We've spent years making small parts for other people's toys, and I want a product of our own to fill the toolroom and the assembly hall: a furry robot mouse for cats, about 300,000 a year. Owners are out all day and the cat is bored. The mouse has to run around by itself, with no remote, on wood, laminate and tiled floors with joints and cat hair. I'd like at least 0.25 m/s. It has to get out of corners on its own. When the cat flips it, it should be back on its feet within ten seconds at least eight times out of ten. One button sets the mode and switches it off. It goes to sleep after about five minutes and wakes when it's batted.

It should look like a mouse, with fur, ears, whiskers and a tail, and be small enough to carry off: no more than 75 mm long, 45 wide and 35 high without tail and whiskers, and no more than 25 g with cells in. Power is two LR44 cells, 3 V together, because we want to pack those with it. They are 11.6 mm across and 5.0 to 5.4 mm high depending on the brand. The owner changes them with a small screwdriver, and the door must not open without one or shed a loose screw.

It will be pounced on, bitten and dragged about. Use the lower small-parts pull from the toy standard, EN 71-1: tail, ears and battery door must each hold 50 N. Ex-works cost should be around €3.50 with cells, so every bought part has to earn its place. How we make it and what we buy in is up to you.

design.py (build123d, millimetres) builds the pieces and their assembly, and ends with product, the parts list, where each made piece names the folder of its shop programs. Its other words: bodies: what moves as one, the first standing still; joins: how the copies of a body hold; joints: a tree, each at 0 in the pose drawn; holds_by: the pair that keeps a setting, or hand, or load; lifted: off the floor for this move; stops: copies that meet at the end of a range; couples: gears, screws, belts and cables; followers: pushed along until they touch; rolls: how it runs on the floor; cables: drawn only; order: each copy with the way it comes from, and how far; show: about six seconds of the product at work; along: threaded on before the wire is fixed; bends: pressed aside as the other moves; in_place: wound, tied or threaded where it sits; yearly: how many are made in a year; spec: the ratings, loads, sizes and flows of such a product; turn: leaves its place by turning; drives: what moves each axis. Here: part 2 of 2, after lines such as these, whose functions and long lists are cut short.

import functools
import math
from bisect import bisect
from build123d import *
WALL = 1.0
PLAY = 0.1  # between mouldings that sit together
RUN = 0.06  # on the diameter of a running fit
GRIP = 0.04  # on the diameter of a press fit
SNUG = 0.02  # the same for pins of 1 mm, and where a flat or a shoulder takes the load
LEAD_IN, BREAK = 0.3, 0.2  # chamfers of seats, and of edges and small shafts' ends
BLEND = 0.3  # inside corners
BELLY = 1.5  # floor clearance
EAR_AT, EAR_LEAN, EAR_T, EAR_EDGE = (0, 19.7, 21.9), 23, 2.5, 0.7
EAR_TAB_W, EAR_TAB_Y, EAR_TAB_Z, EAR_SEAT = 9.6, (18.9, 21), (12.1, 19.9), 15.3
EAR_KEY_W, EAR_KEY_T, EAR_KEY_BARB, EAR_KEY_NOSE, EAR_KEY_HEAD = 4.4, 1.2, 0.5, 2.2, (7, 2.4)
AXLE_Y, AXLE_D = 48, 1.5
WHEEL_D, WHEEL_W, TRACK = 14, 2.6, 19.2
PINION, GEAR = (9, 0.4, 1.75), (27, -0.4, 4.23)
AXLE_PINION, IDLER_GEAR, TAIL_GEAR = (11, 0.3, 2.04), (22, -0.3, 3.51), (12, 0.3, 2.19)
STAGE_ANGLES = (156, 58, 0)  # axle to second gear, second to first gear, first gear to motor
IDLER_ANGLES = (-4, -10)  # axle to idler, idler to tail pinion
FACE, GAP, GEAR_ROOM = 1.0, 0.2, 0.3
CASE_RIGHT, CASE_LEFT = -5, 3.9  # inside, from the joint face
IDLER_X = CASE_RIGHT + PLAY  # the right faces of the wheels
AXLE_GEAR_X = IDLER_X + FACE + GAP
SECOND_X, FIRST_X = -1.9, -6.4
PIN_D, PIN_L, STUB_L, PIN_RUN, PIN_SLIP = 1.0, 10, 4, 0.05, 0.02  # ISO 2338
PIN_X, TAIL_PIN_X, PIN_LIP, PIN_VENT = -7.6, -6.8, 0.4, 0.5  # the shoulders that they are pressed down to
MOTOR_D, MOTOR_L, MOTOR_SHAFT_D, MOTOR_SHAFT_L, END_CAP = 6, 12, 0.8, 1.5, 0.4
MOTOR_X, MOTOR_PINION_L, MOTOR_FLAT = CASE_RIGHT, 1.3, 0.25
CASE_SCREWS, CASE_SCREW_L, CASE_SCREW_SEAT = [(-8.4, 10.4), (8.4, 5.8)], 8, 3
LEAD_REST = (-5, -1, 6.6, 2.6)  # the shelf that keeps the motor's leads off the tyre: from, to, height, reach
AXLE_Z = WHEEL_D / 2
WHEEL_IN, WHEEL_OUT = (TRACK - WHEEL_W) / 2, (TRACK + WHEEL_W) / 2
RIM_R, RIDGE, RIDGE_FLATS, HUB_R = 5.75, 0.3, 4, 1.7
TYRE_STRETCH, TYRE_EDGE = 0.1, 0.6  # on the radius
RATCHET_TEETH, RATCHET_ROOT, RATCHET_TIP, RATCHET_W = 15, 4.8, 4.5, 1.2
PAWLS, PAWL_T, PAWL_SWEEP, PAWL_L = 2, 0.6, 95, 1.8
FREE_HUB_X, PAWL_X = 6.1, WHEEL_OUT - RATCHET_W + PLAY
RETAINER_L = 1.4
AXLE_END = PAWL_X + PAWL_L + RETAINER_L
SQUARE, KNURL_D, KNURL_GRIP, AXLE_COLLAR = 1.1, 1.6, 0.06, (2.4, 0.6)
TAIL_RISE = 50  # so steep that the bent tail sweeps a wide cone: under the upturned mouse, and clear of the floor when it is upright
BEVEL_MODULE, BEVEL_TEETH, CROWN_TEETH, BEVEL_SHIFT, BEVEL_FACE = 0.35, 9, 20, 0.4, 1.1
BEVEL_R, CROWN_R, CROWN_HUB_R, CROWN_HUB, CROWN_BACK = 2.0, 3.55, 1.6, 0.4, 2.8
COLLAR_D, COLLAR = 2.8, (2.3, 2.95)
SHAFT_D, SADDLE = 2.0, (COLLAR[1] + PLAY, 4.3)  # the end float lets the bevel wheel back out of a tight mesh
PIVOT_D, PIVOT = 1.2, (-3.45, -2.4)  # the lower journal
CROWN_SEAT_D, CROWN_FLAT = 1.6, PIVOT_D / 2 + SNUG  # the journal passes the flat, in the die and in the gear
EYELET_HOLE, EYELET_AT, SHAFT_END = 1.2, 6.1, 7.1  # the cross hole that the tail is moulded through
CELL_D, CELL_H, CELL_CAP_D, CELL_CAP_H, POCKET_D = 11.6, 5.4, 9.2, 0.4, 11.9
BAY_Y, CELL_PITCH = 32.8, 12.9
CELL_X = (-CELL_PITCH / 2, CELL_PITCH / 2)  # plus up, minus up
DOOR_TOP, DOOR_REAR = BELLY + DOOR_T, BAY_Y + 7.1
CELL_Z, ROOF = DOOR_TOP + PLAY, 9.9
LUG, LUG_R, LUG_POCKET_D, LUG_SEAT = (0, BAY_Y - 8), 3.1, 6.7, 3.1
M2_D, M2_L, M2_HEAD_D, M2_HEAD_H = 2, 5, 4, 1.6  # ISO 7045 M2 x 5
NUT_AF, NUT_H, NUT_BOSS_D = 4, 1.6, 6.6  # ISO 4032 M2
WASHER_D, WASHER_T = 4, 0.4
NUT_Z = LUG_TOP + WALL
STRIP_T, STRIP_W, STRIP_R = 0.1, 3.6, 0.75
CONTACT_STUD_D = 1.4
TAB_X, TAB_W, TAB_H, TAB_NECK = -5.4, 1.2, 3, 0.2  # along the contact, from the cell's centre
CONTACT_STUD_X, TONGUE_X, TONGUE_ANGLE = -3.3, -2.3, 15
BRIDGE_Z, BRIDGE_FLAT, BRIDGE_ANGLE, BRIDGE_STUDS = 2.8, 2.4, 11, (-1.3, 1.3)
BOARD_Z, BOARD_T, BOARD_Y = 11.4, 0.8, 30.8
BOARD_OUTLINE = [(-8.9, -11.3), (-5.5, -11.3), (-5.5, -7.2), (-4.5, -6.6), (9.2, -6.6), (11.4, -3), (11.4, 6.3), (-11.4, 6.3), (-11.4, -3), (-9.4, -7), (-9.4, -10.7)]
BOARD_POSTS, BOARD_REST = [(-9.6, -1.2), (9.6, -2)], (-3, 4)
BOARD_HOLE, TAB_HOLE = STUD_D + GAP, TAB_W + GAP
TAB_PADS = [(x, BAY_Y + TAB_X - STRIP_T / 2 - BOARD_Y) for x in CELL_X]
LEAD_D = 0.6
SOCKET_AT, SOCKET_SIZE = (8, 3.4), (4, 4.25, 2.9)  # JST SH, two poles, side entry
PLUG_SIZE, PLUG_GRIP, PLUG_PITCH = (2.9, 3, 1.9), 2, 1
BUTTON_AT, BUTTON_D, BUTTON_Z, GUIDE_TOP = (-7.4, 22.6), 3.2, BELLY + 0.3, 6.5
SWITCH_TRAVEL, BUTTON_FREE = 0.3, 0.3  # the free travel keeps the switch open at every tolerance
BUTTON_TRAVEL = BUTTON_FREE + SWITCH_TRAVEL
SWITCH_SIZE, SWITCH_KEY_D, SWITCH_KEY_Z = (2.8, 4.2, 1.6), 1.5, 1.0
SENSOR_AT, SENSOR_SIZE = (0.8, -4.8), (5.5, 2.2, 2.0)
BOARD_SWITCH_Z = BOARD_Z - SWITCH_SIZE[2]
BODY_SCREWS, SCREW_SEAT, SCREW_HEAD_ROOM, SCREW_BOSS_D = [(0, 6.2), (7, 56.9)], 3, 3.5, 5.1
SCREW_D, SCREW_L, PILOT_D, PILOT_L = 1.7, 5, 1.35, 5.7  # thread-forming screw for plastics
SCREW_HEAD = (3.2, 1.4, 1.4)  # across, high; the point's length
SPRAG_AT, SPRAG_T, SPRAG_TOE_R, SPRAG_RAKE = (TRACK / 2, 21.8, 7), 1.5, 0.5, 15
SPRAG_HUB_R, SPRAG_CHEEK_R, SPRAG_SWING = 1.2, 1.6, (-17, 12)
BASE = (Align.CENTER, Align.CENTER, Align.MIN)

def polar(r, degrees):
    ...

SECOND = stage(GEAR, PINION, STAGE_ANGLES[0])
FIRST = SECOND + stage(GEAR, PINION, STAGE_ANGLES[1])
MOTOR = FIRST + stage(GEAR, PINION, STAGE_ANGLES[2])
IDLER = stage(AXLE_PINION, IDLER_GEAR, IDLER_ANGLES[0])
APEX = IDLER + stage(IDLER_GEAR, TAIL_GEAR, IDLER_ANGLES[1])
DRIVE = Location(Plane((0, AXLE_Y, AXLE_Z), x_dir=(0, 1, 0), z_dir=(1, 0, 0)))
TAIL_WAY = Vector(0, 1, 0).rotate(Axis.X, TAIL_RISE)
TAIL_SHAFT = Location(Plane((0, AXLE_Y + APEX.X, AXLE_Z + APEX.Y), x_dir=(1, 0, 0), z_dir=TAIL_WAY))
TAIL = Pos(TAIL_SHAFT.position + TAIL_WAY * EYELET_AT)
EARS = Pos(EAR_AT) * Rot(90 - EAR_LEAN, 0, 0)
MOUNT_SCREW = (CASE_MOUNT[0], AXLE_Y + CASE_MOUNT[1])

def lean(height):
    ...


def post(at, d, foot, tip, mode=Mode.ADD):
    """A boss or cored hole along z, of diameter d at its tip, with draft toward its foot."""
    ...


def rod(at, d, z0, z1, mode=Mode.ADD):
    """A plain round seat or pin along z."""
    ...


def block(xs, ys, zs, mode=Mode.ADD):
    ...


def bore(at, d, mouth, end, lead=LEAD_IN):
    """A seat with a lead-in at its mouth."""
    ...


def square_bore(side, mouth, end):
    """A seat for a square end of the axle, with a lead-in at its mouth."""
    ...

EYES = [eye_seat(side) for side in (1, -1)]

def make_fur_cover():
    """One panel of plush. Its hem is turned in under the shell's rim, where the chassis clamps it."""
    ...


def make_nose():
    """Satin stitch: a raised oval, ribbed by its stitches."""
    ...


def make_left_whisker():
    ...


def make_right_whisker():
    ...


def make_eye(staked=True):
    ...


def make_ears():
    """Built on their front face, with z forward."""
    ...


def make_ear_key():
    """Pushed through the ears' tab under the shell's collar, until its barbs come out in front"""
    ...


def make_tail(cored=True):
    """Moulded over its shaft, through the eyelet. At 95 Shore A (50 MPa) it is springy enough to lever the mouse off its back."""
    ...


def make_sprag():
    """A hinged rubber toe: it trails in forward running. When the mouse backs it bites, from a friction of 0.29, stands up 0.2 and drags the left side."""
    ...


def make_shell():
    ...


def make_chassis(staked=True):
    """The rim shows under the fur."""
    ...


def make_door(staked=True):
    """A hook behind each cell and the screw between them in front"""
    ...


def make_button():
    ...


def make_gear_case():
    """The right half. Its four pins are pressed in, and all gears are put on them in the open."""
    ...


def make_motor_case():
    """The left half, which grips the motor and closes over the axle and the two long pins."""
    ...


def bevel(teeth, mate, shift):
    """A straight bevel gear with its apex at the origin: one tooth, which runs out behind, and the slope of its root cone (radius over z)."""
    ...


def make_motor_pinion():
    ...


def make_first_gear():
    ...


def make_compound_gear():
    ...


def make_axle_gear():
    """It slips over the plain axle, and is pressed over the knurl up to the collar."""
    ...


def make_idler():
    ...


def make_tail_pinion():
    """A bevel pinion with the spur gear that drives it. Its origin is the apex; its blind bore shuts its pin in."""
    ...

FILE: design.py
def make_crown_gear():
    """The bevel wheel of the tail. Its origin is the apex."""
    tooth, slope = bevel(CROWN_TEETH, BEVEL_TEETH, -BEVEL_SHIFT)
    inner = CROWN_R - BEVEL_FACE - 2 * GAP
    with BuildPart() as crown:
        with BuildSketch(Plane.XZ):
            Polygon((0, CROWN_HUB), (CROWN_HUB_R, CROWN_HUB), (CROWN_HUB_R, inner / slope), (inner, inner / slope),
                    (CROWN_R, CROWN_R / slope), (CROWN_R, CROWN_BACK), (0, CROWN_BACK), align=None)
        revolve(axis=Axis.Z)
        with PolarLocations(0, CROWN_TEETH):
            add(tooth)
        rod((0, 0), 2 * CROWN_R, 0, CROWN_BACK, Mode.INTERSECT)
        rod((0, 0), COLLAR_D + PLAY, COLLAR[0], CROWN_BACK, Mode.SUBTRACT)
        bore((0, 0), CROWN_SEAT_D - SNUG, COLLAR[0], CROWN_HUB, BREAK)
        block((CROWN_FLAT, SHAFT_D / 2), (-CROWN_FLAT - GAP, CROWN_FLAT + GAP), (CROWN_HUB, COLLAR[0] - BREAK))
    return crown.part


CROWN_SEAT = (PIVOT[1] + PLAY, COLLAR[0])
SHAFT_STEPS = [(PIVOT_D, PIVOT[0] + BREAK, CROWN_SEAT[0]), (CROWN_SEAT_D, *CROWN_SEAT), (COLLAR_D, *COLLAR), (SHAFT_D, COLLAR[1], SHAFT_END - BREAK)]
SHAFT_PROFILE = [(0, PIVOT[0]), (PIVOT_D / 2 - BREAK, PIVOT[0]), *((d / 2, z) for d, *ends in SHAFT_STEPS for z in ends),
                 (SHAFT_D / 2 - BREAK, SHAFT_END), (0, SHAFT_END)]


def make_tail_shaft():
    """It runs in a bearing on each side of its gear, and on into the tail at full size. A pull on the tail goes through the eyelet and the collar into the case."""
    with BuildPart() as shaft:
        with BuildSketch(Plane.XZ):
            Polygon(*SHAFT_PROFILE, align=None)
        revolve(axis=Axis.Z)
        block((CROWN_FLAT, SHAFT_D), (-SHAFT_D, SHAFT_D), CROWN_SEAT, Mode.SUBTRACT)
        with BuildSketch(Plane.YZ):
            with Locations((0, EYELET_AT)):
                Circle(EYELET_HOLE / 2)
        extrude(amount=SHAFT_D, both=True, mode=Mode.SUBTRACT)
    return shaft.part


AXLE_KNURL = (IDLER_X, AXLE_GEAR_X + FACE)
AXLE_SQUARES = [(-WHEEL_OUT, -WHEEL_IN), (PAWL_X, AXLE_END)]
AXLE_PROFILE = [(0, -WHEEL_OUT), (SQUARE / 2 - BREAK, -WHEEL_OUT), (AXLE_D / 2, 2 * BREAK - WHEEL_OUT), (AXLE_D / 2, AXLE_KNURL[0]),
                (KNURL_D / 2, AXLE_KNURL[0] + BREAK), (KNURL_D / 2, AXLE_KNURL[1]), (AXLE_COLLAR[0] / 2, AXLE_KNURL[1]),
                *((d / 2, AXLE_KNURL[1] + AXLE_COLLAR[1]) for d in (AXLE_COLLAR[0], AXLE_D)),
                (AXLE_D / 2, AXLE_END - 2 * BREAK), (SQUARE / 2 - BREAK, AXLE_END), (0, AXLE_END)]


def make_axle():
    """One knurl, drawn at its crests, against a collar. The square ends pass through the bearings, and their shoulders stop the wheel and the pawl disc."""
    with BuildPart() as axle:
        with BuildSketch(Plane.XZ):
            Polygon(*AXLE_PROFILE, align=None)
        revolve(axis=Axis.Z)
        for start, end in AXLE_SQUARES:
            with BuildSketch(Plane.XY.offset(start)):
                Circle(AXLE_D)
                Rectangle(SQUARE, SQUARE, mode=Mode.SUBTRACT)
            extrude(amount=end - start, mode=Mode.SUBTRACT)
    return axle.part


# ======== Wheels, built about their middle plane

def wheel_rim(r=RIM_R):
    """The tyre's seat. Its ridge holds the tyre on, and the flats of the ridge turn it."""
    half = WHEEL_W / 2
    with BuildPart() as rim:
        with BuildSketch(Plane.XZ):
            Polygon((0, -half), (r - BREAK, -half), (r, BREAK - half), (r, -2 * RIDGE), (r + RIDGE, -RIDGE), (r + RIDGE, RIDGE),
                    (r, 2 * RIDGE), (r, half - BREAK), (r - BREAK, half), (0, half), align=None)
        revolve(axis=Axis.Z)
        with PolarLocations(r + SNUG, RIDGE_FLATS, start_angle=180 / RIDGE_FLATS):
            Box(WALL, r, WHEEL_W, align=(Align.MIN, Align.CENTER, Align.CENTER), mode=Mode.SUBTRACT)
    return rim.part


def wheel_recess(z0, z1):
    """A ring-shaped hollow from the web at z0 out to the face at z1."""
    with BuildSketch(Plane.XZ) as hollow:
        Polygon((HUB_R, z0), (RATCHET_ROOT, z0), (RATCHET_ROOT, z1), (HUB_R, z1), align=None)
        fillet(hollow.vertices().sort_by_distance(((HUB_R + RATCHET_ROOT) / 2, z0))[:2], BLEND)
    revolve(hollow.sketch, Axis.Z, mode=Mode.SUBTRACT)


def make_fixed_wheel():
    with BuildPart() as wheel:
        add(wheel_rim())
        for side in (1, -1):
            wheel_recess(side * WALL / 2, side * WHEEL_W / 2)
        square_bore(SQUARE - GRIP, WHEEL_W / 2, -WHEEL_W / 2)
    return wheel.part


def make_free_wheel():
    half, step, hub = WHEEL_W / 2, 360 / RATCHET_TEETH, FREE_HUB_X - TRACK / 2
    with BuildPart() as wheel:
        add(wheel_rim())
        with BuildSketch(Plane.XY.offset(half)):
            tooth = [(RATCHET_ROOT, -0.3 * step), (RATCHET_ROOT, 0), (RATCHET_TIP, 0)]
            Polygon(*(polar(r, k * step + turn) for k in range(RATCHET_TEETH) for r, turn in tooth), align=None)
        extrude(amount=-RATCHET_W, mode=Mode.SUBTRACT)
        wheel_recess(half - RATCHET_W - WALL, -half)
        post((0, 0), 2 * HUB_R - 2 * lean(hub + half), -half, hub)
        bore((0, 0), AXLE_D + RUN, hub, half)
    return wheel.part


def make_tyre():
    with BuildPart() as tyre:
        Cylinder(WHEEL_D / 2, WHEEL_W - 2 * BREAK)
        fillet(tyre.edges().filter_by(GeomType.CIRCLE), TYRE_EDGE)
        add(wheel_rim(RIM_R - TYRE_STRETCH), mode=Mode.SUBTRACT)
    return tyre.part


def make_pawl_disc():
    """Its pawls push the free wheel forward, and fold in on the ramps in reverse. They are long and of TPU, and slip at 0.02 N mm."""
    with BuildPart() as disc:
        with BuildSketch(mode=Mode.PRIVATE) as pawl:
            with BuildLine():
                tip, heel, bow = polar(RATCHET_ROOT - 0.02, -0.3), polar(RATCHET_ROOT - PAWL_T - 0.1, -0.3), 0.74 * RATCHET_ROOT
                ThreePointArc(polar(HUB_R - GAP, -PAWL_SWEEP - 25), polar(bow, -PAWL_SWEEP / 2), tip)
                Line(tip, heel)
                ThreePointArc(heel, polar(bow - PAWL_T - 0.1, -PAWL_SWEEP / 2), polar(HUB_R - 0.6, -PAWL_SWEEP))
                Line(polar(HUB_R - 0.6, -PAWL_SWEEP), polar(HUB_R - GAP, -PAWL_SWEEP - 25))
            make_face()
        arm = extrude(pawl.sketch, RATCHET_W - 2 * PLAY, dir=(0, 0, 1), mode=Mode.PRIVATE)
        rod((0, 0), 2 * HUB_R - 0.3, 0, PAWL_L)
        with PolarLocations(0, PAWLS):
            add(arm)
        square_bore(SQUARE - GRIP, 0, PAWL_L)
    return disc.part


def make_retainer():
    with BuildPart() as retainer:
        rod((0, 0), 2 * HUB_R, 0, RETAINER_L)
        chamfer(retainer.edges().group_by(Axis.Z)[-1], BREAK)
        square_bore(SQUARE - GRIP, 0, RETAINER_L)
    return retainer.part


# ======== Electrics

def strip(start, runs):
    """The edge of a bent strip on the XZ plane: from start along +x, straight lengths with bends (degrees, up is positive) between them."""
    place, heading, middle = Vector(start), 0, []
    for k, run in enumerate(runs):
        if k % 2:
            centre = place + polar(STRIP_R + STRIP_T / 2, heading + math.copysign(90, run))
            middle.append([(centre + (place - centre).rotate(Axis.Z, run * t), heading + run * t) for t in (0, 0.5, 1)])
        else:
            middle.append([(place, heading), (place + polar(run, heading), heading)])
        place, heading = middle[-1][-1]
    sides = [[[p + polar(STRIP_T / 2, h + way) for p, h in part] for part in middle] for way in (90, -90)]
    edges = [Edge.make_line(*p) if len(p) == 2 else Edge.make_three_point_arc(*p) for side in sides for p in side]
    edges += [Edge.make_line(sides[0][k][k], sides[1][k][k]) for k in (0, -1)]
    return Plane.XZ * Face(Wire(edges))


def leg_length(drop, angle):
    """The straight length after a bend that brings a leaf's tip so far off its base."""
    return (drop - (STRIP_R + STRIP_T) * (1 - math.cos(math.radians(angle)))) / math.sin(math.radians(angle))


BEND_R = STRIP_R + STRIP_T / 2
TONGUE_L = leg_length(ROOF - STRIP_T - CELL_Z - CELL_H, TONGUE_ANGLE)
CONTACT_HOLE = CONTACT_STUD_D + PLAY
BRIDGE_LEG = leg_length(CELL_Z - BRIDGE_Z - STRIP_T, BRIDGE_ANGLE)


def make_cell_contact():
    """Its base lies under z = 0, the roof of the bay. Its tab stands through the roof and the board, where it is soldered."""
    with BuildPart() as contact:
        tongue = strip((CONTACT_STUD_X, -STRIP_T / 2), [TONGUE_X - CONTACT_STUD_X, -TONGUE_ANGLE, TONGUE_L])
        solder_tab = strip((-CONTACT_STUD_X, -STRIP_T / 2), [CONTACT_STUD_X - TAB_X - BEND_R, 90, TAB_H - BEND_R]).mirror(Plane.YZ)
        for edge in (tongue, solder_tab):
            extrude(edge, STRIP_W / 2, both=True)
        for side in (1, -1):
            block((TAB_X - WALL, TAB_X + BEND_R + TAB_NECK), (side * TAB_W / 2, side * STRIP_W), (-WALL, TAB_H), Mode.SUBTRACT)
        rod((CONTACT_STUD_X, 0), CONTACT_HOLE, -WALL, 0, Mode.SUBTRACT)
    return contact.part


def make_bridge_contact():
    with BuildPart() as bridge:
        extrude(strip((0, STRIP_T / 2), [BRIDGE_FLAT, BRIDGE_ANGLE, BRIDGE_LEG]), STRIP_W / 2, both=True)
        mirror(about=Plane.YZ)
        for x in BRIDGE_STUDS:
            rod((x, 0), CONTACT_HOLE, 0, STRIP_T, Mode.SUBTRACT)
    return bridge.part


def make_board():
    with BuildPart() as board:
        with BuildSketch():
            Polygon(*BOARD_OUTLINE, align=None)
            with Locations(*BOARD_POSTS):
                Circle(BOARD_HOLE / 2, mode=Mode.SUBTRACT)
            with Locations(*TAB_PADS):
                Circle(TAB_HOLE / 2, mode=Mode.SUBTRACT)
        extrude(amount=BOARD_T)
    return board.part


def make_cell():
    """The plus face lies on z = 0."""
    with BuildPart() as cell:
        rod((0, 0), CELL_D, 0, CELL_H - CELL_CAP_H)
        fillet(cell.edges().filter_by(GeomType.CIRCLE), 0.4)
        rod((0, 0), CELL_CAP_D, CELL_H - CELL_CAP_H, CELL_H)
    return cell.part


def make_motor_can():
    """The front face lies on z = 0, the shaft points to +z."""
    with BuildPart() as can:
        rod((0, 0), MOTOR_D, -MOTOR_L, 0)
        fillet(can.edges().group_by(Axis.Z)[-1], 0.4)
        rod((0, 0), MOTOR_D - 1, -MOTOR_L, END_CAP - MOTOR_L, Mode.SUBTRACT)
        rod((0, 0), MOTOR_SHAFT_D + 0.06, 2 - MOTOR_L, 0, Mode.SUBTRACT)
    return can.part


def make_motor_shaft():
    with BuildPart() as shaft:
        rod((0, 0), MOTOR_SHAFT_D, 2.1 - MOTOR_L, MOTOR_SHAFT_L)
        chamfer(shaft.edges().group_by(Axis.Z)[-1], 0.1)
        block((MOTOR_FLAT, WALL), (-WALL, WALL), (MOTOR_SHAFT_L - MOTOR_PINION_L + BREAK, MOTOR_SHAFT_L), Mode.SUBTRACT)
    return shaft.part


def make_switch_body():
    with BuildPart() as body:
        Box(*SWITCH_SIZE, align=BASE)
        rod((0, 0), SWITCH_KEY_D + RUN, SWITCH_KEY_Z - SWITCH_TRAVEL, SWITCH_SIZE[2], Mode.SUBTRACT)
    return body.part


def make_switch_key():
    with BuildPart() as key:
        rod((0, 0), SWITCH_KEY_D, SWITCH_KEY_Z, SWITCH_SIZE[2] + SWITCH_TRAVEL)
    return key.part


def make_vibration_switch():
    with BuildPart() as sensor:
        Box(*SENSOR_SIZE, align=BASE)
        fillet(sensor.edges().filter_by(Axis.X).group_by(Axis.Z)[-1], 0.9)
    return sensor.part


def plug_nose(grow):
    """The part of the plug that goes into the socket, whose mouth lies on y = 0. The rib on top keys it."""
    (w, length, h), floor = PLUG_SIZE, (SOCKET_SIZE[2] - PLUG_SIZE[2]) / 2
    with BuildPart() as nose:
        block((-w / 2 - grow, w / 2 + grow), (-length, 0), (floor - grow, floor + h - LEAD_IN + grow))
        block((-w / 4 - grow, w / 4 + grow), (-length, 0), (floor, floor + h + grow))
    return nose.part


def make_socket():
    w, length, h = SOCKET_SIZE
    with BuildPart() as socket:
        block((-w / 2, w / 2), (-length, 0), (0, h))
        add(plug_nose(-SNUG / 2), mode=Mode.SUBTRACT)  # a friction lock
    return socket.part


def make_plug():
    w, _, h = SOCKET_SIZE
    with BuildPart() as plug:
        add(plug_nose(0))
        block((-w / 2, w / 2), (0, PLUG_GRIP), (PLAY, h))
    return plug.part


# ======== Standard parts

def pan_screw(d, length, head_d, head_h, point):
    with BuildPart() as screw:
        rod((0, 0), head_d, 0, head_h)
        fillet(screw.edges().group_by(Axis.Z)[-1], head_h / 2)
        rod((0, 0), d, point - length, 0)
        with Locations((0, 0, -length)):
            Cone(max(d / 2 - point / 2, 0.15), d / 2, point, align=BASE)
        with BuildSketch(Plane.XY.offset(head_h)):
            Rectangle(head_d / 2, d / 4)
            Rectangle(d / 4, head_d / 2)
        extrude(amount=-0.6 * head_h, mode=Mode.SUBTRACT)
    return screw.part


def make_body_screw():
    return pan_screw(SCREW_D, SCREW_L, *SCREW_HEAD)


def make_case_screw():
    return pan_screw(SCREW_D, CASE_SCREW_L, *SCREW_HEAD)


def make_door_screw():
    return pan_screw(M2_D, M2_L, M2_HEAD_D, M2_HEAD_H, 0.25)


def make_door_nut():
    with BuildPart() as nut:
        with BuildSketch():
            RegularPolygon(NUT_AF / 2, 6, major_radius=False)
            Circle(M2_D / 2, mode=Mode.SUBTRACT)
        extrude(amount=NUT_H)
    return nut.part


def make_retaining_washer():
    """As the screw's thread spreads it. It keeps the screw in the door, and brakes it."""
    with BuildPart() as washer:
        rod((0, 0), WASHER_D, 0, WASHER_T)
        rod((0, 0), M2_D, 0, WASHER_T, Mode.SUBTRACT)
    return washer.part


def dowel(length):
    with BuildPart() as pin:
        rod((0, 0), PIN_D, 0, length)
        chamfer(pin.edges().filter_by(GeomType.CIRCLE), 0.1)
    return pin.part


def make_gear_pin():
    return dowel(PIN_L)


def make_stub_pin():
    return dowel(STUB_L)


def meshed(turn, way, gear, mate):
    """How the mate stands that meshes, in that direction, with a gear turned so far."""
    return way + 180 + 180 / mate[0] - (turn - way) * gear[0] / mate[0]


APEX_TURN = TAIL_RISE + 180 / BEVEL_TEETH
IDLER_TURN = meshed(APEX_TURN, IDLER_ANGLES[1] + 180, TAIL_GEAR, IDLER_GEAR)
AXLE_TURN = meshed(IDLER_TURN, IDLER_ANGLES[0] + 180, IDLER_GEAR, AXLE_PINION)
SECOND_TURN = meshed(AXLE_TURN, STAGE_ANGLES[0], GEAR, PINION)
FIRST_TURN = meshed(SECOND_TURN, STAGE_ANGLES[1], GEAR, PINION)
MOTOR_TURN = meshed(FIRST_TURN, STAGE_ANGLES[2], GEAR, PINION)
SOCKET_MOUTH = Vector(SOCKET_AT[0], BOARD_Y + SOCKET_AT[1] + SOCKET_SIZE[1] / 2, BOARD_Z + BOARD_T)

if __name__ == "__main__":
    eye, gear_pin, stub_pin, tyre, cell = make_eye(), make_gear_pin(), make_stub_pin(), make_tyre(), make_cell()
    contact, screw, case_screw = make_cell_contact(), make_body_screw(), make_case_screw()
    flip = Rot(180, 0, 0)
    on_pin = lambda at, x, turn=0: DRIVE * Pos(at.X, at.Y, x) * Rot(0, 0, turn)
    switch = Pos(*BUTTON_AT, BOARD_Z) * flip
    assembly = Compound(children=[
        Pos() * make_chassis(),  # Chassis-1
        Pos() * make_shell(),  # Shell-1
        Pos() * make_fur_cover(),  # Fur cover-1
        Pos() * make_nose(),  # Nose-1
        Pos() * make_left_whisker(),  # Left whisker-1
        Pos() * make_right_whisker(),  # Right whisker-1
        *[seat * eye for seat in EYES],  # Eye
        EARS * make_ears(),  # Ears-1
        Pos(0, 0, EAR_SEAT - EAR_KEY_T) * make_ear_key(),  # Ear key-1
        TAIL * make_tail(),  # Tail-1
        TAIL_SHAFT * make_tail_shaft(),  # Tail shaft-1
        TAIL_SHAFT * make_crown_gear(),  # Crown gear-1
        DRIVE * make_gear_case(),  # Gear case-1
        DRIVE * make_motor_case(),  # Motor case-1
        on_pin(MOTOR, MOTOR_X) * flip * make_motor_can(),  # Motor-1
        on_pin(MOTOR, MOTOR_X, MOTOR_TURN) * flip * make_motor_shaft(),  # Motor shaft-1
        on_pin(MOTOR, MOTOR_X - MOTOR_SHAFT_L, MOTOR_TURN) * make_motor_pinion(),  # Motor pinion-1
        on_pin(FIRST, FIRST_X, FIRST_TURN) * make_first_gear(),  # First gear-1
        on_pin(SECOND, SECOND_X + FACE, SECOND_TURN) * flip * make_compound_gear(),  # Compound gear-1
        on_pin(IDLER, IDLER_X, IDLER_TURN) * make_idler(),  # Idler-1
        on_pin(APEX, 0, APEX_TURN) * flip * make_tail_pinion(),  # Tail pinion-1
        *[on_pin(at, PIN_X) * gear_pin for at in (FIRST, SECOND)],  # Gear pin
        *[on_pin(at, x) * stub_pin for at, x in ((IDLER, PIN_X), (APEX, TAIL_PIN_X))],  # Stub pin
        Pos(SPRAG_AT) * Rot(0, 90, 0) * Pos(0, 0, -STUB_L / 2) * stub_pin,  # Stub pin-3
        DRIVE * make_axle(),  # Axle-1
        on_pin(Vector(), AXLE_GEAR_X + FACE, AXLE_TURN) * flip * make_axle_gear(),  # Axle gear-1
        DRIVE * Pos(0, 0, -TRACK / 2) * make_fixed_wheel(),  # Fixed wheel-1
        DRIVE * Pos(0, 0, TRACK / 2) * make_free_wheel(),  # Free wheel-1
        *[DRIVE * Pos(0, 0, side * TRACK / 2) * tyre for side in (-1, 1)],  # Tyre
        DRIVE * Pos(0, 0, PAWL_X) * make_pawl_disc(),  # Pawl disc-1
        DRIVE * Pos(0, 0, PAWL_X + PAWL_L) * make_retainer(),  # Retainer-1
        Pos(SPRAG_AT) * make_sprag(),  # Sprag-1
        Pos(*BUTTON_AT) * make_button(),  # Button-1
        Pos(0, BOARD_Y, BOARD_Z) * make_board(),  # Board-1
        switch * make_switch_body(),  # Switch body-1

        switch * make_switch_key(),  # Switch key-1
        Pos(SENSOR_AT[0], BOARD_Y + SENSOR_AT[1], BOARD_Z + BOARD_T) * make_vibration_switch(),  # Vibration switch-1
        Pos(SOCKET_MOUTH) * make_socket(),  # Socket-1
        Pos(SOCKET_MOUTH) * make_plug(),  # Plug-1
        *[Pos(x, BAY_Y, ROOF) * Rot(0, 0, 90) * contact for x in CELL_X],  # Cell contact
        Pos(CELL_X[0], BAY_Y, CELL_Z + CELL_H) * flip * cell,  # Cell-1
        Pos(CELL_X[1], BAY_Y, CELL_Z) * cell,  # Cell-2
        Pos(0, BAY_Y, BRIDGE_Z) * make_bridge_contact(),  # Bridge contact-1
        Pos() * make_door(),  # Door-1
        Pos(*LUG, LUG_SEAT + WALL) * make_retaining_washer(),  # Retaining washer-1
        Pos(*LUG, NUT_Z) * make_door_nut(),  # Door nut-1
        Pos(*LUG, LUG_SEAT) * flip * make_door_screw(),  # Door screw-1
        *[Pos(*at, SCREW_SEAT) * flip * screw for at in (*BODY_SCREWS, MOUNT_SCREW)],  # Body screw
        *[DRIVE * Pos(*at, CASE_SCREW_SEAT) * case_screw for at in CASE_SCREWS],  # Case screw
    ])

GREY, WHITE = "#7d8184 plastic", "white plastic"
MOTOR_UNIT = "coreless motor 6 x 12, shaft 0.8 x 1.5 with a flat, 30 ohm winding, 3 V, 0.04 A, 12000 rpm"
SWITCH_UNIT = "tactile switch 4.2 x 2.8 x 1.9, surface mount, 3 N"
LEFT, RIGHT, BACK, FORWARD, UP, DOWN = [1, 0, 0], [-1, 0, 0], [0, 1, 0], [0, -1, 0], [0, 0, 1], [0, 0, -1]


def made(folder, material, finish, **more):
    return {"folder": folder, "material": material, "finish": finish, **more}


def thread(kind):
    return {"bought": f"pink polyester {kind}", "material": "polyester thread", "finish": "#eab0c4 fabric", "grams": 0.02, "flexible": True}


def spindle(name, on, at, x):
    return {"name": name, "type": "hinge", "on": on, "moves": name, "at": [x, AXLE_Y + at.X, AXLE_Z + at.Y], "axis": LEFT}


def mesh(follows, drive, ratio, *copies):
    return {"follows": follows, "drive": drive, "ratio": ratio, "between": list(copies)}


def lead(colour, side):
    """From a brush of the motor, above the tyre and over the shelf of the case, to its pole of the plug."""
    brush = Vector(MOTOR_X + MOTOR_L - END_CAP, AXLE_Y + MOTOR.X + side * MOTOR_D / 5, AXLE_Z + MOTOR.Y + WALL)
    pole = SOCKET_MOUTH + Vector(side * PLUG_PITCH / 2, PLUG_GRIP, SOCKET_SIZE[2] / 2)
    over = Vector(SOCKET_MOUTH.X + 0.7 + side * 0.4, brush.Y - 2.6, brush.Z + 0.8)
    shelf = Vector(CASE_LEFT + WALL + LEAD_REST[3] / 2 + side * PLUG_PITCH / 2, AXLE_Y + sum(LEAD_REST[:2]) / 2, AXLE_Z + LEAD_REST[2] + WALL)
    way = [(brush, LEFT), (over, FORWARD), (shelf, FORWARD), (pole, FORWARD)]
    return {"d": LEAD_D, "finish": f"{colour} plastic", "through": [["frame", list(at), heading] for at, heading in way]}


def put(copies, way, travel):
    return {"put": copies if isinstance(copies, list) else [copies], "from": list(way), "travel": travel}


product = {
    "name": "Robotic plush mouse for cats",
    "yearly": 300000,
    "pieces": {
        "Chassis": made("chassis", "ABS", GREY, set=True),
        "Shell": made("shell", "ABS", GREY),
        "Fur cover": made("fur_cover", "fabric", "#736e64 fabric"),
        "Nose": thread("embroidery thread, satin stitch"),
        "Left whisker": thread("twisted thread 0.5 x 50, knotted"),
        "Right whisker": thread("twisted thread 0.5 x 53, knotted"),
        "Eye": made("eye", "ABS", "black plastic", set=True),
        "Ears": made("ears", "TPU", "#777b7c plastic"),
        "Ear key": made("ear_key", "acetal (POM)", WHITE),
        "Tail": made("tail", "TPU", "#76776d plastic"),
        "Tail shaft": made("tail_shaft", "stainless steel 304", "steel"),
        "Crown gear": made("crown_gear", "acetal (POM)", WHITE),
        "Tail pinion": made("tail_pinion", "PA6", WHITE),
        "Idler": made("idler", "acetal (POM)", WHITE),
        "Gear case": made("gear_case", "acetal (POM)", WHITE),
        "Motor case": made("motor_case", "acetal (POM)", WHITE),
        "Motor": {"bought": MOTOR_UNIT, "material": "steel, nickel plated", "finish": "nickel", "grams": 1.4},
        "Motor shaft": {"bought": MOTOR_UNIT, "material": "stainless steel", "finish": "steel", "grams": 0.045},
        "Motor pinion": made("motor_pinion", "PA6", WHITE),
        "First gear": made("first_gear", "PA6", WHITE),
        "Compound gear": made("compound_gear", "PA6", WHITE),
        "Gear pin": {"bought": "ISO2338 1x10"},
        "Stub pin": {"bought": "ISO2338 1x4"},
        "Axle": made("axle", "stainless steel 304", "steel"),
        "Axle gear": made("axle_gear", "PA6", WHITE),
        "Fixed wheel": made("fixed_wheel", "acetal (POM)", WHITE),
        "Free wheel": made("free_wheel", "acetal (POM)", WHITE),
        "Tyre": made("tyre", "rubber NR", "black rubber"),
        "Pawl disc": made("pawl_disc", "TPU", WHITE, flexible=True),
        "Retainer": made("retainer", "acetal (POM)", WHITE),
        "Sprag": made("sprag", "TPU", "black rubber"),
        "Button": made("button", "ABS", GREY),
        "Board": made("board", "FR4", "green"),
        "Switch body": {"bought": SWITCH_UNIT, "material": "pa6", "finish": "black plastic", "grams": 0.04},
        "Switch key": {"bought": SWITCH_UNIT, "material": "pom", "finish": WHITE, "grams": 0.005},
        "Vibration switch": {"bought": "spring vibration switch 5.5 x 2.2 x 2, surface mount, 12 V, 0.01 A", "material": "brass", "finish": "brass", "grams": 0.08},
        "Socket": {"bought": "JST SH header SM02B-SRSS-TB, 2 poles, 1 A", "material": "pa6", "finish": WHITE, "grams": 0.06},
        "Plug": {"bought": "JST SH plug SHR-02V-S, 2 poles, 1 A, crimped on the motor's leads", "material": "pa6", "finish": WHITE, "grams": 0.03},
        "Cell contact": made("cell_contact", "stainless spring steel 301", "nickel", flexible=True),
        "Bridge contact": made("bridge_contact", "stainless spring steel 301", "nickel", flexible=True),
        "Cell": {"bought": "LR44 alkaline button cell, 1.5 V, 0.12 Ah", "material": "steel, nickel plated", "finish": "nickel", "grams": 2},
        "Door": made("door", "ABS", GREY, set=True),
        "Retaining washer": {"bought": "nylon retaining washer for M2, 1.7 x 4 x 0.4", "material": "pa6", "finish": WHITE, "grams": 0.005},
        "Door nut": {"bought": "ISO4032 M2"},
        "Door screw": {"bought": "ISO7045 M2x5"},
        "Body screw": {"bought": "TAPPING 1.7x5"},
        "Case screw": {"bought": "TAPPING 1.7x8"},
    },
    "bodies": {
        "frame": ["Chassis-1"],
        "axle": ["Axle-1", "Axle gear-1", "Fixed wheel-1", "Tyre-1", "Pawl disc-1", "Retainer-1"],
        "free wheel": ["Free wheel-1", "Tyre-2"],
        "second gear": ["Compound gear-1"],
        "first gear": ["First gear-1"],
        "rotor": ["Motor shaft-1", "Motor pinion-1"],
        "idler": ["Idler-1"],
        "tail pinion": ["Tail pinion-1"],
        "tail": ["Tail shaft-1", "Crown gear-1", "Tail-1"],
        "sprag": ["Sprag-1", "Stub pin-3"],
        "button": ["Button-1"],
        "switch": ["Switch key-1"],
    },
    "joins": [
        ["Fur cover-1", "Shell-1", "glue"], ["Nose-1", "Fur cover-1", "sew"],
        ["Left whisker-1", "Fur cover-1", "sew"], ["Right whisker-1", "Fur cover-1", "sew"],
        ["Eye-1", "Shell-1", "stake"], ["Eye-2", "Shell-1", "stake"], ["Ear key-1", "Ears-1", "snap"],
        ["Tail-1", "Tail shaft-1", "overmould"], ["Crown gear-1", "Tail shaft-1", "press"],
        ["Motor pinion-1", "Motor shaft-1", "press"], ["Motor-1", "Motor case-1", "press"],
        *[[copy, "Gear case-1", "press"] for copy in ("Gear pin-1", "Gear pin-2", "Stub pin-1", "Stub pin-2")],
        ["Stub pin-3", "Sprag-1", "press"],
        *[[copy, "Axle-1", "press"] for copy in ("Axle gear-1", "Fixed wheel-1", "Pawl disc-1", "Retainer-1")],
        ["Tyre-1", "Fixed wheel-1", "press"], ["Tyre-2", "Free wheel-1", "press"],  # stretched by 2 % over the ridge
        *[["Chassis-1", copy, "stake"] for copy in ("Door nut-1", "Cell contact-1", "Cell contact-2", "Board-1")],
        ["Door-1", "Bridge contact-1", "stake"],
        *[[copy, "Board-1", "solder"] for copy in ("Switch body-1", "Vibration switch-1", "Socket-1", "Cell contact-1", "Cell contact-2")],
        ["Plug-1", "Socket-1", "press"],
    ],
    "joints": [
        spindle("axle", "frame", Vector(), AXLE_GEAR_X),
        spindle("free wheel", "axle", Vector(), WHEEL_IN),
        spindle("second gear", "frame", SECOND, SECOND_X),
        spindle("first gear", "frame", FIRST, FIRST_X),
        spindle("rotor", "frame", MOTOR, MOTOR_X),
        spindle("idler", "frame", IDLER, IDLER_X),
        spindle("tail pinion", "frame", APEX, IDLER_X),
        {"name": "tail", "type": "hinge", "on": "frame", "moves": "tail", "at": list(TAIL_SHAFT.position + TAIL_WAY * SADDLE[0]), "axis": list(TAIL_WAY)},
        {"name": "sprag", "type": "hinge", "on": "frame", "moves": "sprag", "at": list(SPRAG_AT), "axis": LEFT, "range": list(SPRAG_SWING),
         "holds_by": "load", "lifted": True},  # the floor works it, and it lifts the mouse
        {"name": "button", "type": "slide", "on": "frame", "moves": "button", "at": [*BUTTON_AT, BELLY], "axis": UP, "range": [0, BUTTON_TRAVEL]},
        {"name": "switch", "type": "slide", "on": "frame", "moves": "switch", "at": [*BUTTON_AT, BOARD_SWITCH_Z], "axis": UP, "range": [0, SWITCH_TRAVEL]},
    ],
    "stops": [{"joint": "button", "at": 0, "between": ["Button-1", "Chassis-1"]},
              {"joint": "button", "at": BUTTON_TRAVEL, "between": ["Button-1", "Switch body-1"]}],
    "followers": [{"joint": "switch", "between": ["Switch key-1", "Button-1"], "toward": -1}],
    "couples": [
        mesh("second gear", "axle", -GEAR[0] / PINION[0], "Compound gear-1", "Axle gear-1"),
        mesh("first gear", "second gear", -GEAR[0] / PINION[0], "First gear-1", "Compound gear-1"),
        mesh("rotor", "first gear", -GEAR[0] / PINION[0], "Motor pinion-1", "First gear-1"),
        mesh("idler", "axle", -AXLE_PINION[0] / IDLER_GEAR[0], "Idler-1", "Axle gear-1"),
        mesh("tail pinion", "idler", -IDLER_GEAR[0] / TAIL_GEAR[0], "Tail pinion-1", "Idler-1"),
        mesh("tail", "tail pinion", BEVEL_TEETH / CROWN_TEETH, "Crown gear-1", "Tail pinion-1"),
    ],
    "bends": [["Pawl disc-1", "Free wheel-1"]],
    # Tyre-2 rolls with the axle in forward running only
    "rolls": {"along": [0, -1, 0], "wheels": [["axle", "Tyre-1"], ["axle", "Tyre-2"]], "driven_by": "axle"},
    "drives": [{"joint": "axle", "by": ["Motor-1", "Motor shaft-1"], "rated": 0.00015, "peak": 0.0014, "speed": 2640, "brake": False}],
    # Motor rail: two LR44 in series, 3 V, 0.04 A running and 0.07 A at stall, by the tabs of the two contacts to J1 of the board.
    # Q1 blocks reversed cells; the cells' own resistance holds a short to some 0.3 A, so there is no fuse.
    # Logic rail: from the motor rail through D1, 1 mA, held up by C4 (100 uF) for 50 ms while a start or a stall pulls the cells down.
    # The controller U1 watches it, rests the drive below 2.0 V until C4 is full again, and brakes before each reversal.
    # Motor: H-bridge U2 (1.8 A), by the blue and white leads and their keyed plug in J2. Belly button SW1 and vibration switch SW2
    # sit on the board, on inputs of U1; the button also stops the drive.
    "cables": [lead("blue", -1), lead("white", 1)],
    # Each stud is staked as soon as its part is on, and the two tabs are soldered from above
    "order": [
        {"put": ["Chassis-1"]},
        put(["Cell contact-1", "Cell contact-2"], DOWN, 15),
        put(["Door nut-1", "Button-1", "Sprag-1"], UP, 15),
        put("Stub pin-3", LEFT, 8),
        {"group": "board", "steps": [{"put": ["Board-1"]}, put(["Vibration switch-1", "Socket-1"], UP, 4), put(["Switch body-1", "Switch key-1"], DOWN, 4)]},
        {"group": "motor", "steps": [{"put": ["Motor-1", "Motor shaft-1"]}, put("Motor pinion-1", RIGHT, 4)]},
        {"group": "lid", "steps": [{"put": ["Motor case-1"]}, put("@motor", RIGHT, 14)]},
        {"group": "axle", "steps": [{"put": ["Axle-1"]}, put("Axle gear-1", RIGHT, 12)]},
        {"group": "tail", "steps": [{"put": ["Tail shaft-1"]}, put("Tail-1", TAIL_WAY, 5), put("Crown gear-1", -TAIL_WAY, 8)]},
        {"group": "fixed wheel", "steps": [{"put": ["Fixed wheel-1"]}, put("Tyre-1", RIGHT, 5)]},
        {"group": "free wheel", "steps": [{"put": ["Free wheel-1"]}, put("Tyre-2", LEFT, 5)]},
        {"group": "gearbox", "steps": [
            {"put": ["Gear case-1"]}, put(["Gear pin-1", "Gear pin-2", "Stub pin-1", "Stub pin-2"], LEFT, 12),
            put(["First gear-1", "Idler-1"], LEFT, 12), put("Tail pinion-1", LEFT, 12), put("@axle", LEFT, 20), put("Compound gear-1", LEFT, 20),
            put("@tail", LEFT, 12), put("@lid", LEFT, 25), put(["Case screw-1", "Case screw-2"], LEFT, 12),
            put("@fixed wheel", RIGHT, 5), put("@free wheel", LEFT, 8), put("Pawl disc-1", LEFT, 5), put("Retainer-1", LEFT, 3)]},
        put("@gearbox", UP, 20),
        put("Body screw-3", DOWN, 10),
        put("@board", UP, 12),
        put("Plug-1", BACK, 3.2),
        {"group": "cover", "steps": [{"put": ["Fur cover-1"]},
                                     *({"put": [copy], "in_place": "threaded"} for copy in ("Nose-1", "Left whisker-1", "Right whisker-1"))]},
        {"group": "body", "steps": [{"put": ["Shell-1"]}, put("@cover", UP, 25),
                                    *(put(f"Eye-{k + 1}", Plane(seat).z_dir, 6) for k, seat in enumerate(EYES)),
                                    put("Ears-1", UP, 12), {"put": ["Ear key-1"], "path": [[0, 7, 0], [0, 0, -15]]}]},
        put("@body", UP, 25),
        put(["Body screw-1", "Body screw-2"], DOWN, 10),
        put(["Cell-1", "Cell-2"], DOWN, 10),
        {"group": "door", "steps": [{"put": ["Door-1"]}, put(["Bridge contact-1", "Retaining washer-1"], UP, 4)]},
        {**put("@door", Vector(0, -1, -0.7).normalized(), 8), "turn": {"at": [0, DOOR_REAR, BELLY], "axis": LEFT, "angle": 25}},
        put("Door screw-1", DOWN, 10),
    ],
    "show": [{"move": {"button": BUTTON_TRAVEL}, "seconds": 0.4}, {"move": {"button": 0}, "seconds": 0.3},
             {"move": {"axle": 1080}, "seconds": 2.4}, {"move": {"axle": 1060, "free wheel": 20, "sprag": SPRAG_SWING[0]}, "seconds": 0.3},
             {"move": {"axle": 900, "free wheel": 168}, "seconds": 0.9}, {"move": {"axle": 920, "sprag": 0}, "seconds": 0.3},
             {"move": {"axle": 1750}, "seconds": 1.8}],
    # Tail, ears and cell door bear the 50 N pull of a toy's small parts (EN 71-1), the tail along its shaft and straight back.
    "spec": {"grams": 20, "volts": 3, "loads": [*({"on": "Tail shaft-1", "newtons": 50, "way": way, "at": list(TAIL.position)} for way in (list(TAIL_WAY), BACK)),
                                                {"on": "Ears-1", "newtons": 50, "way": UP, "at": list(EAR_AT)},
                                                {"on": "Door-1", "newtons": 50, "way": DOWN, "at": [CELL_X[1], BAY_Y, DOOR_TOP]}]},
}
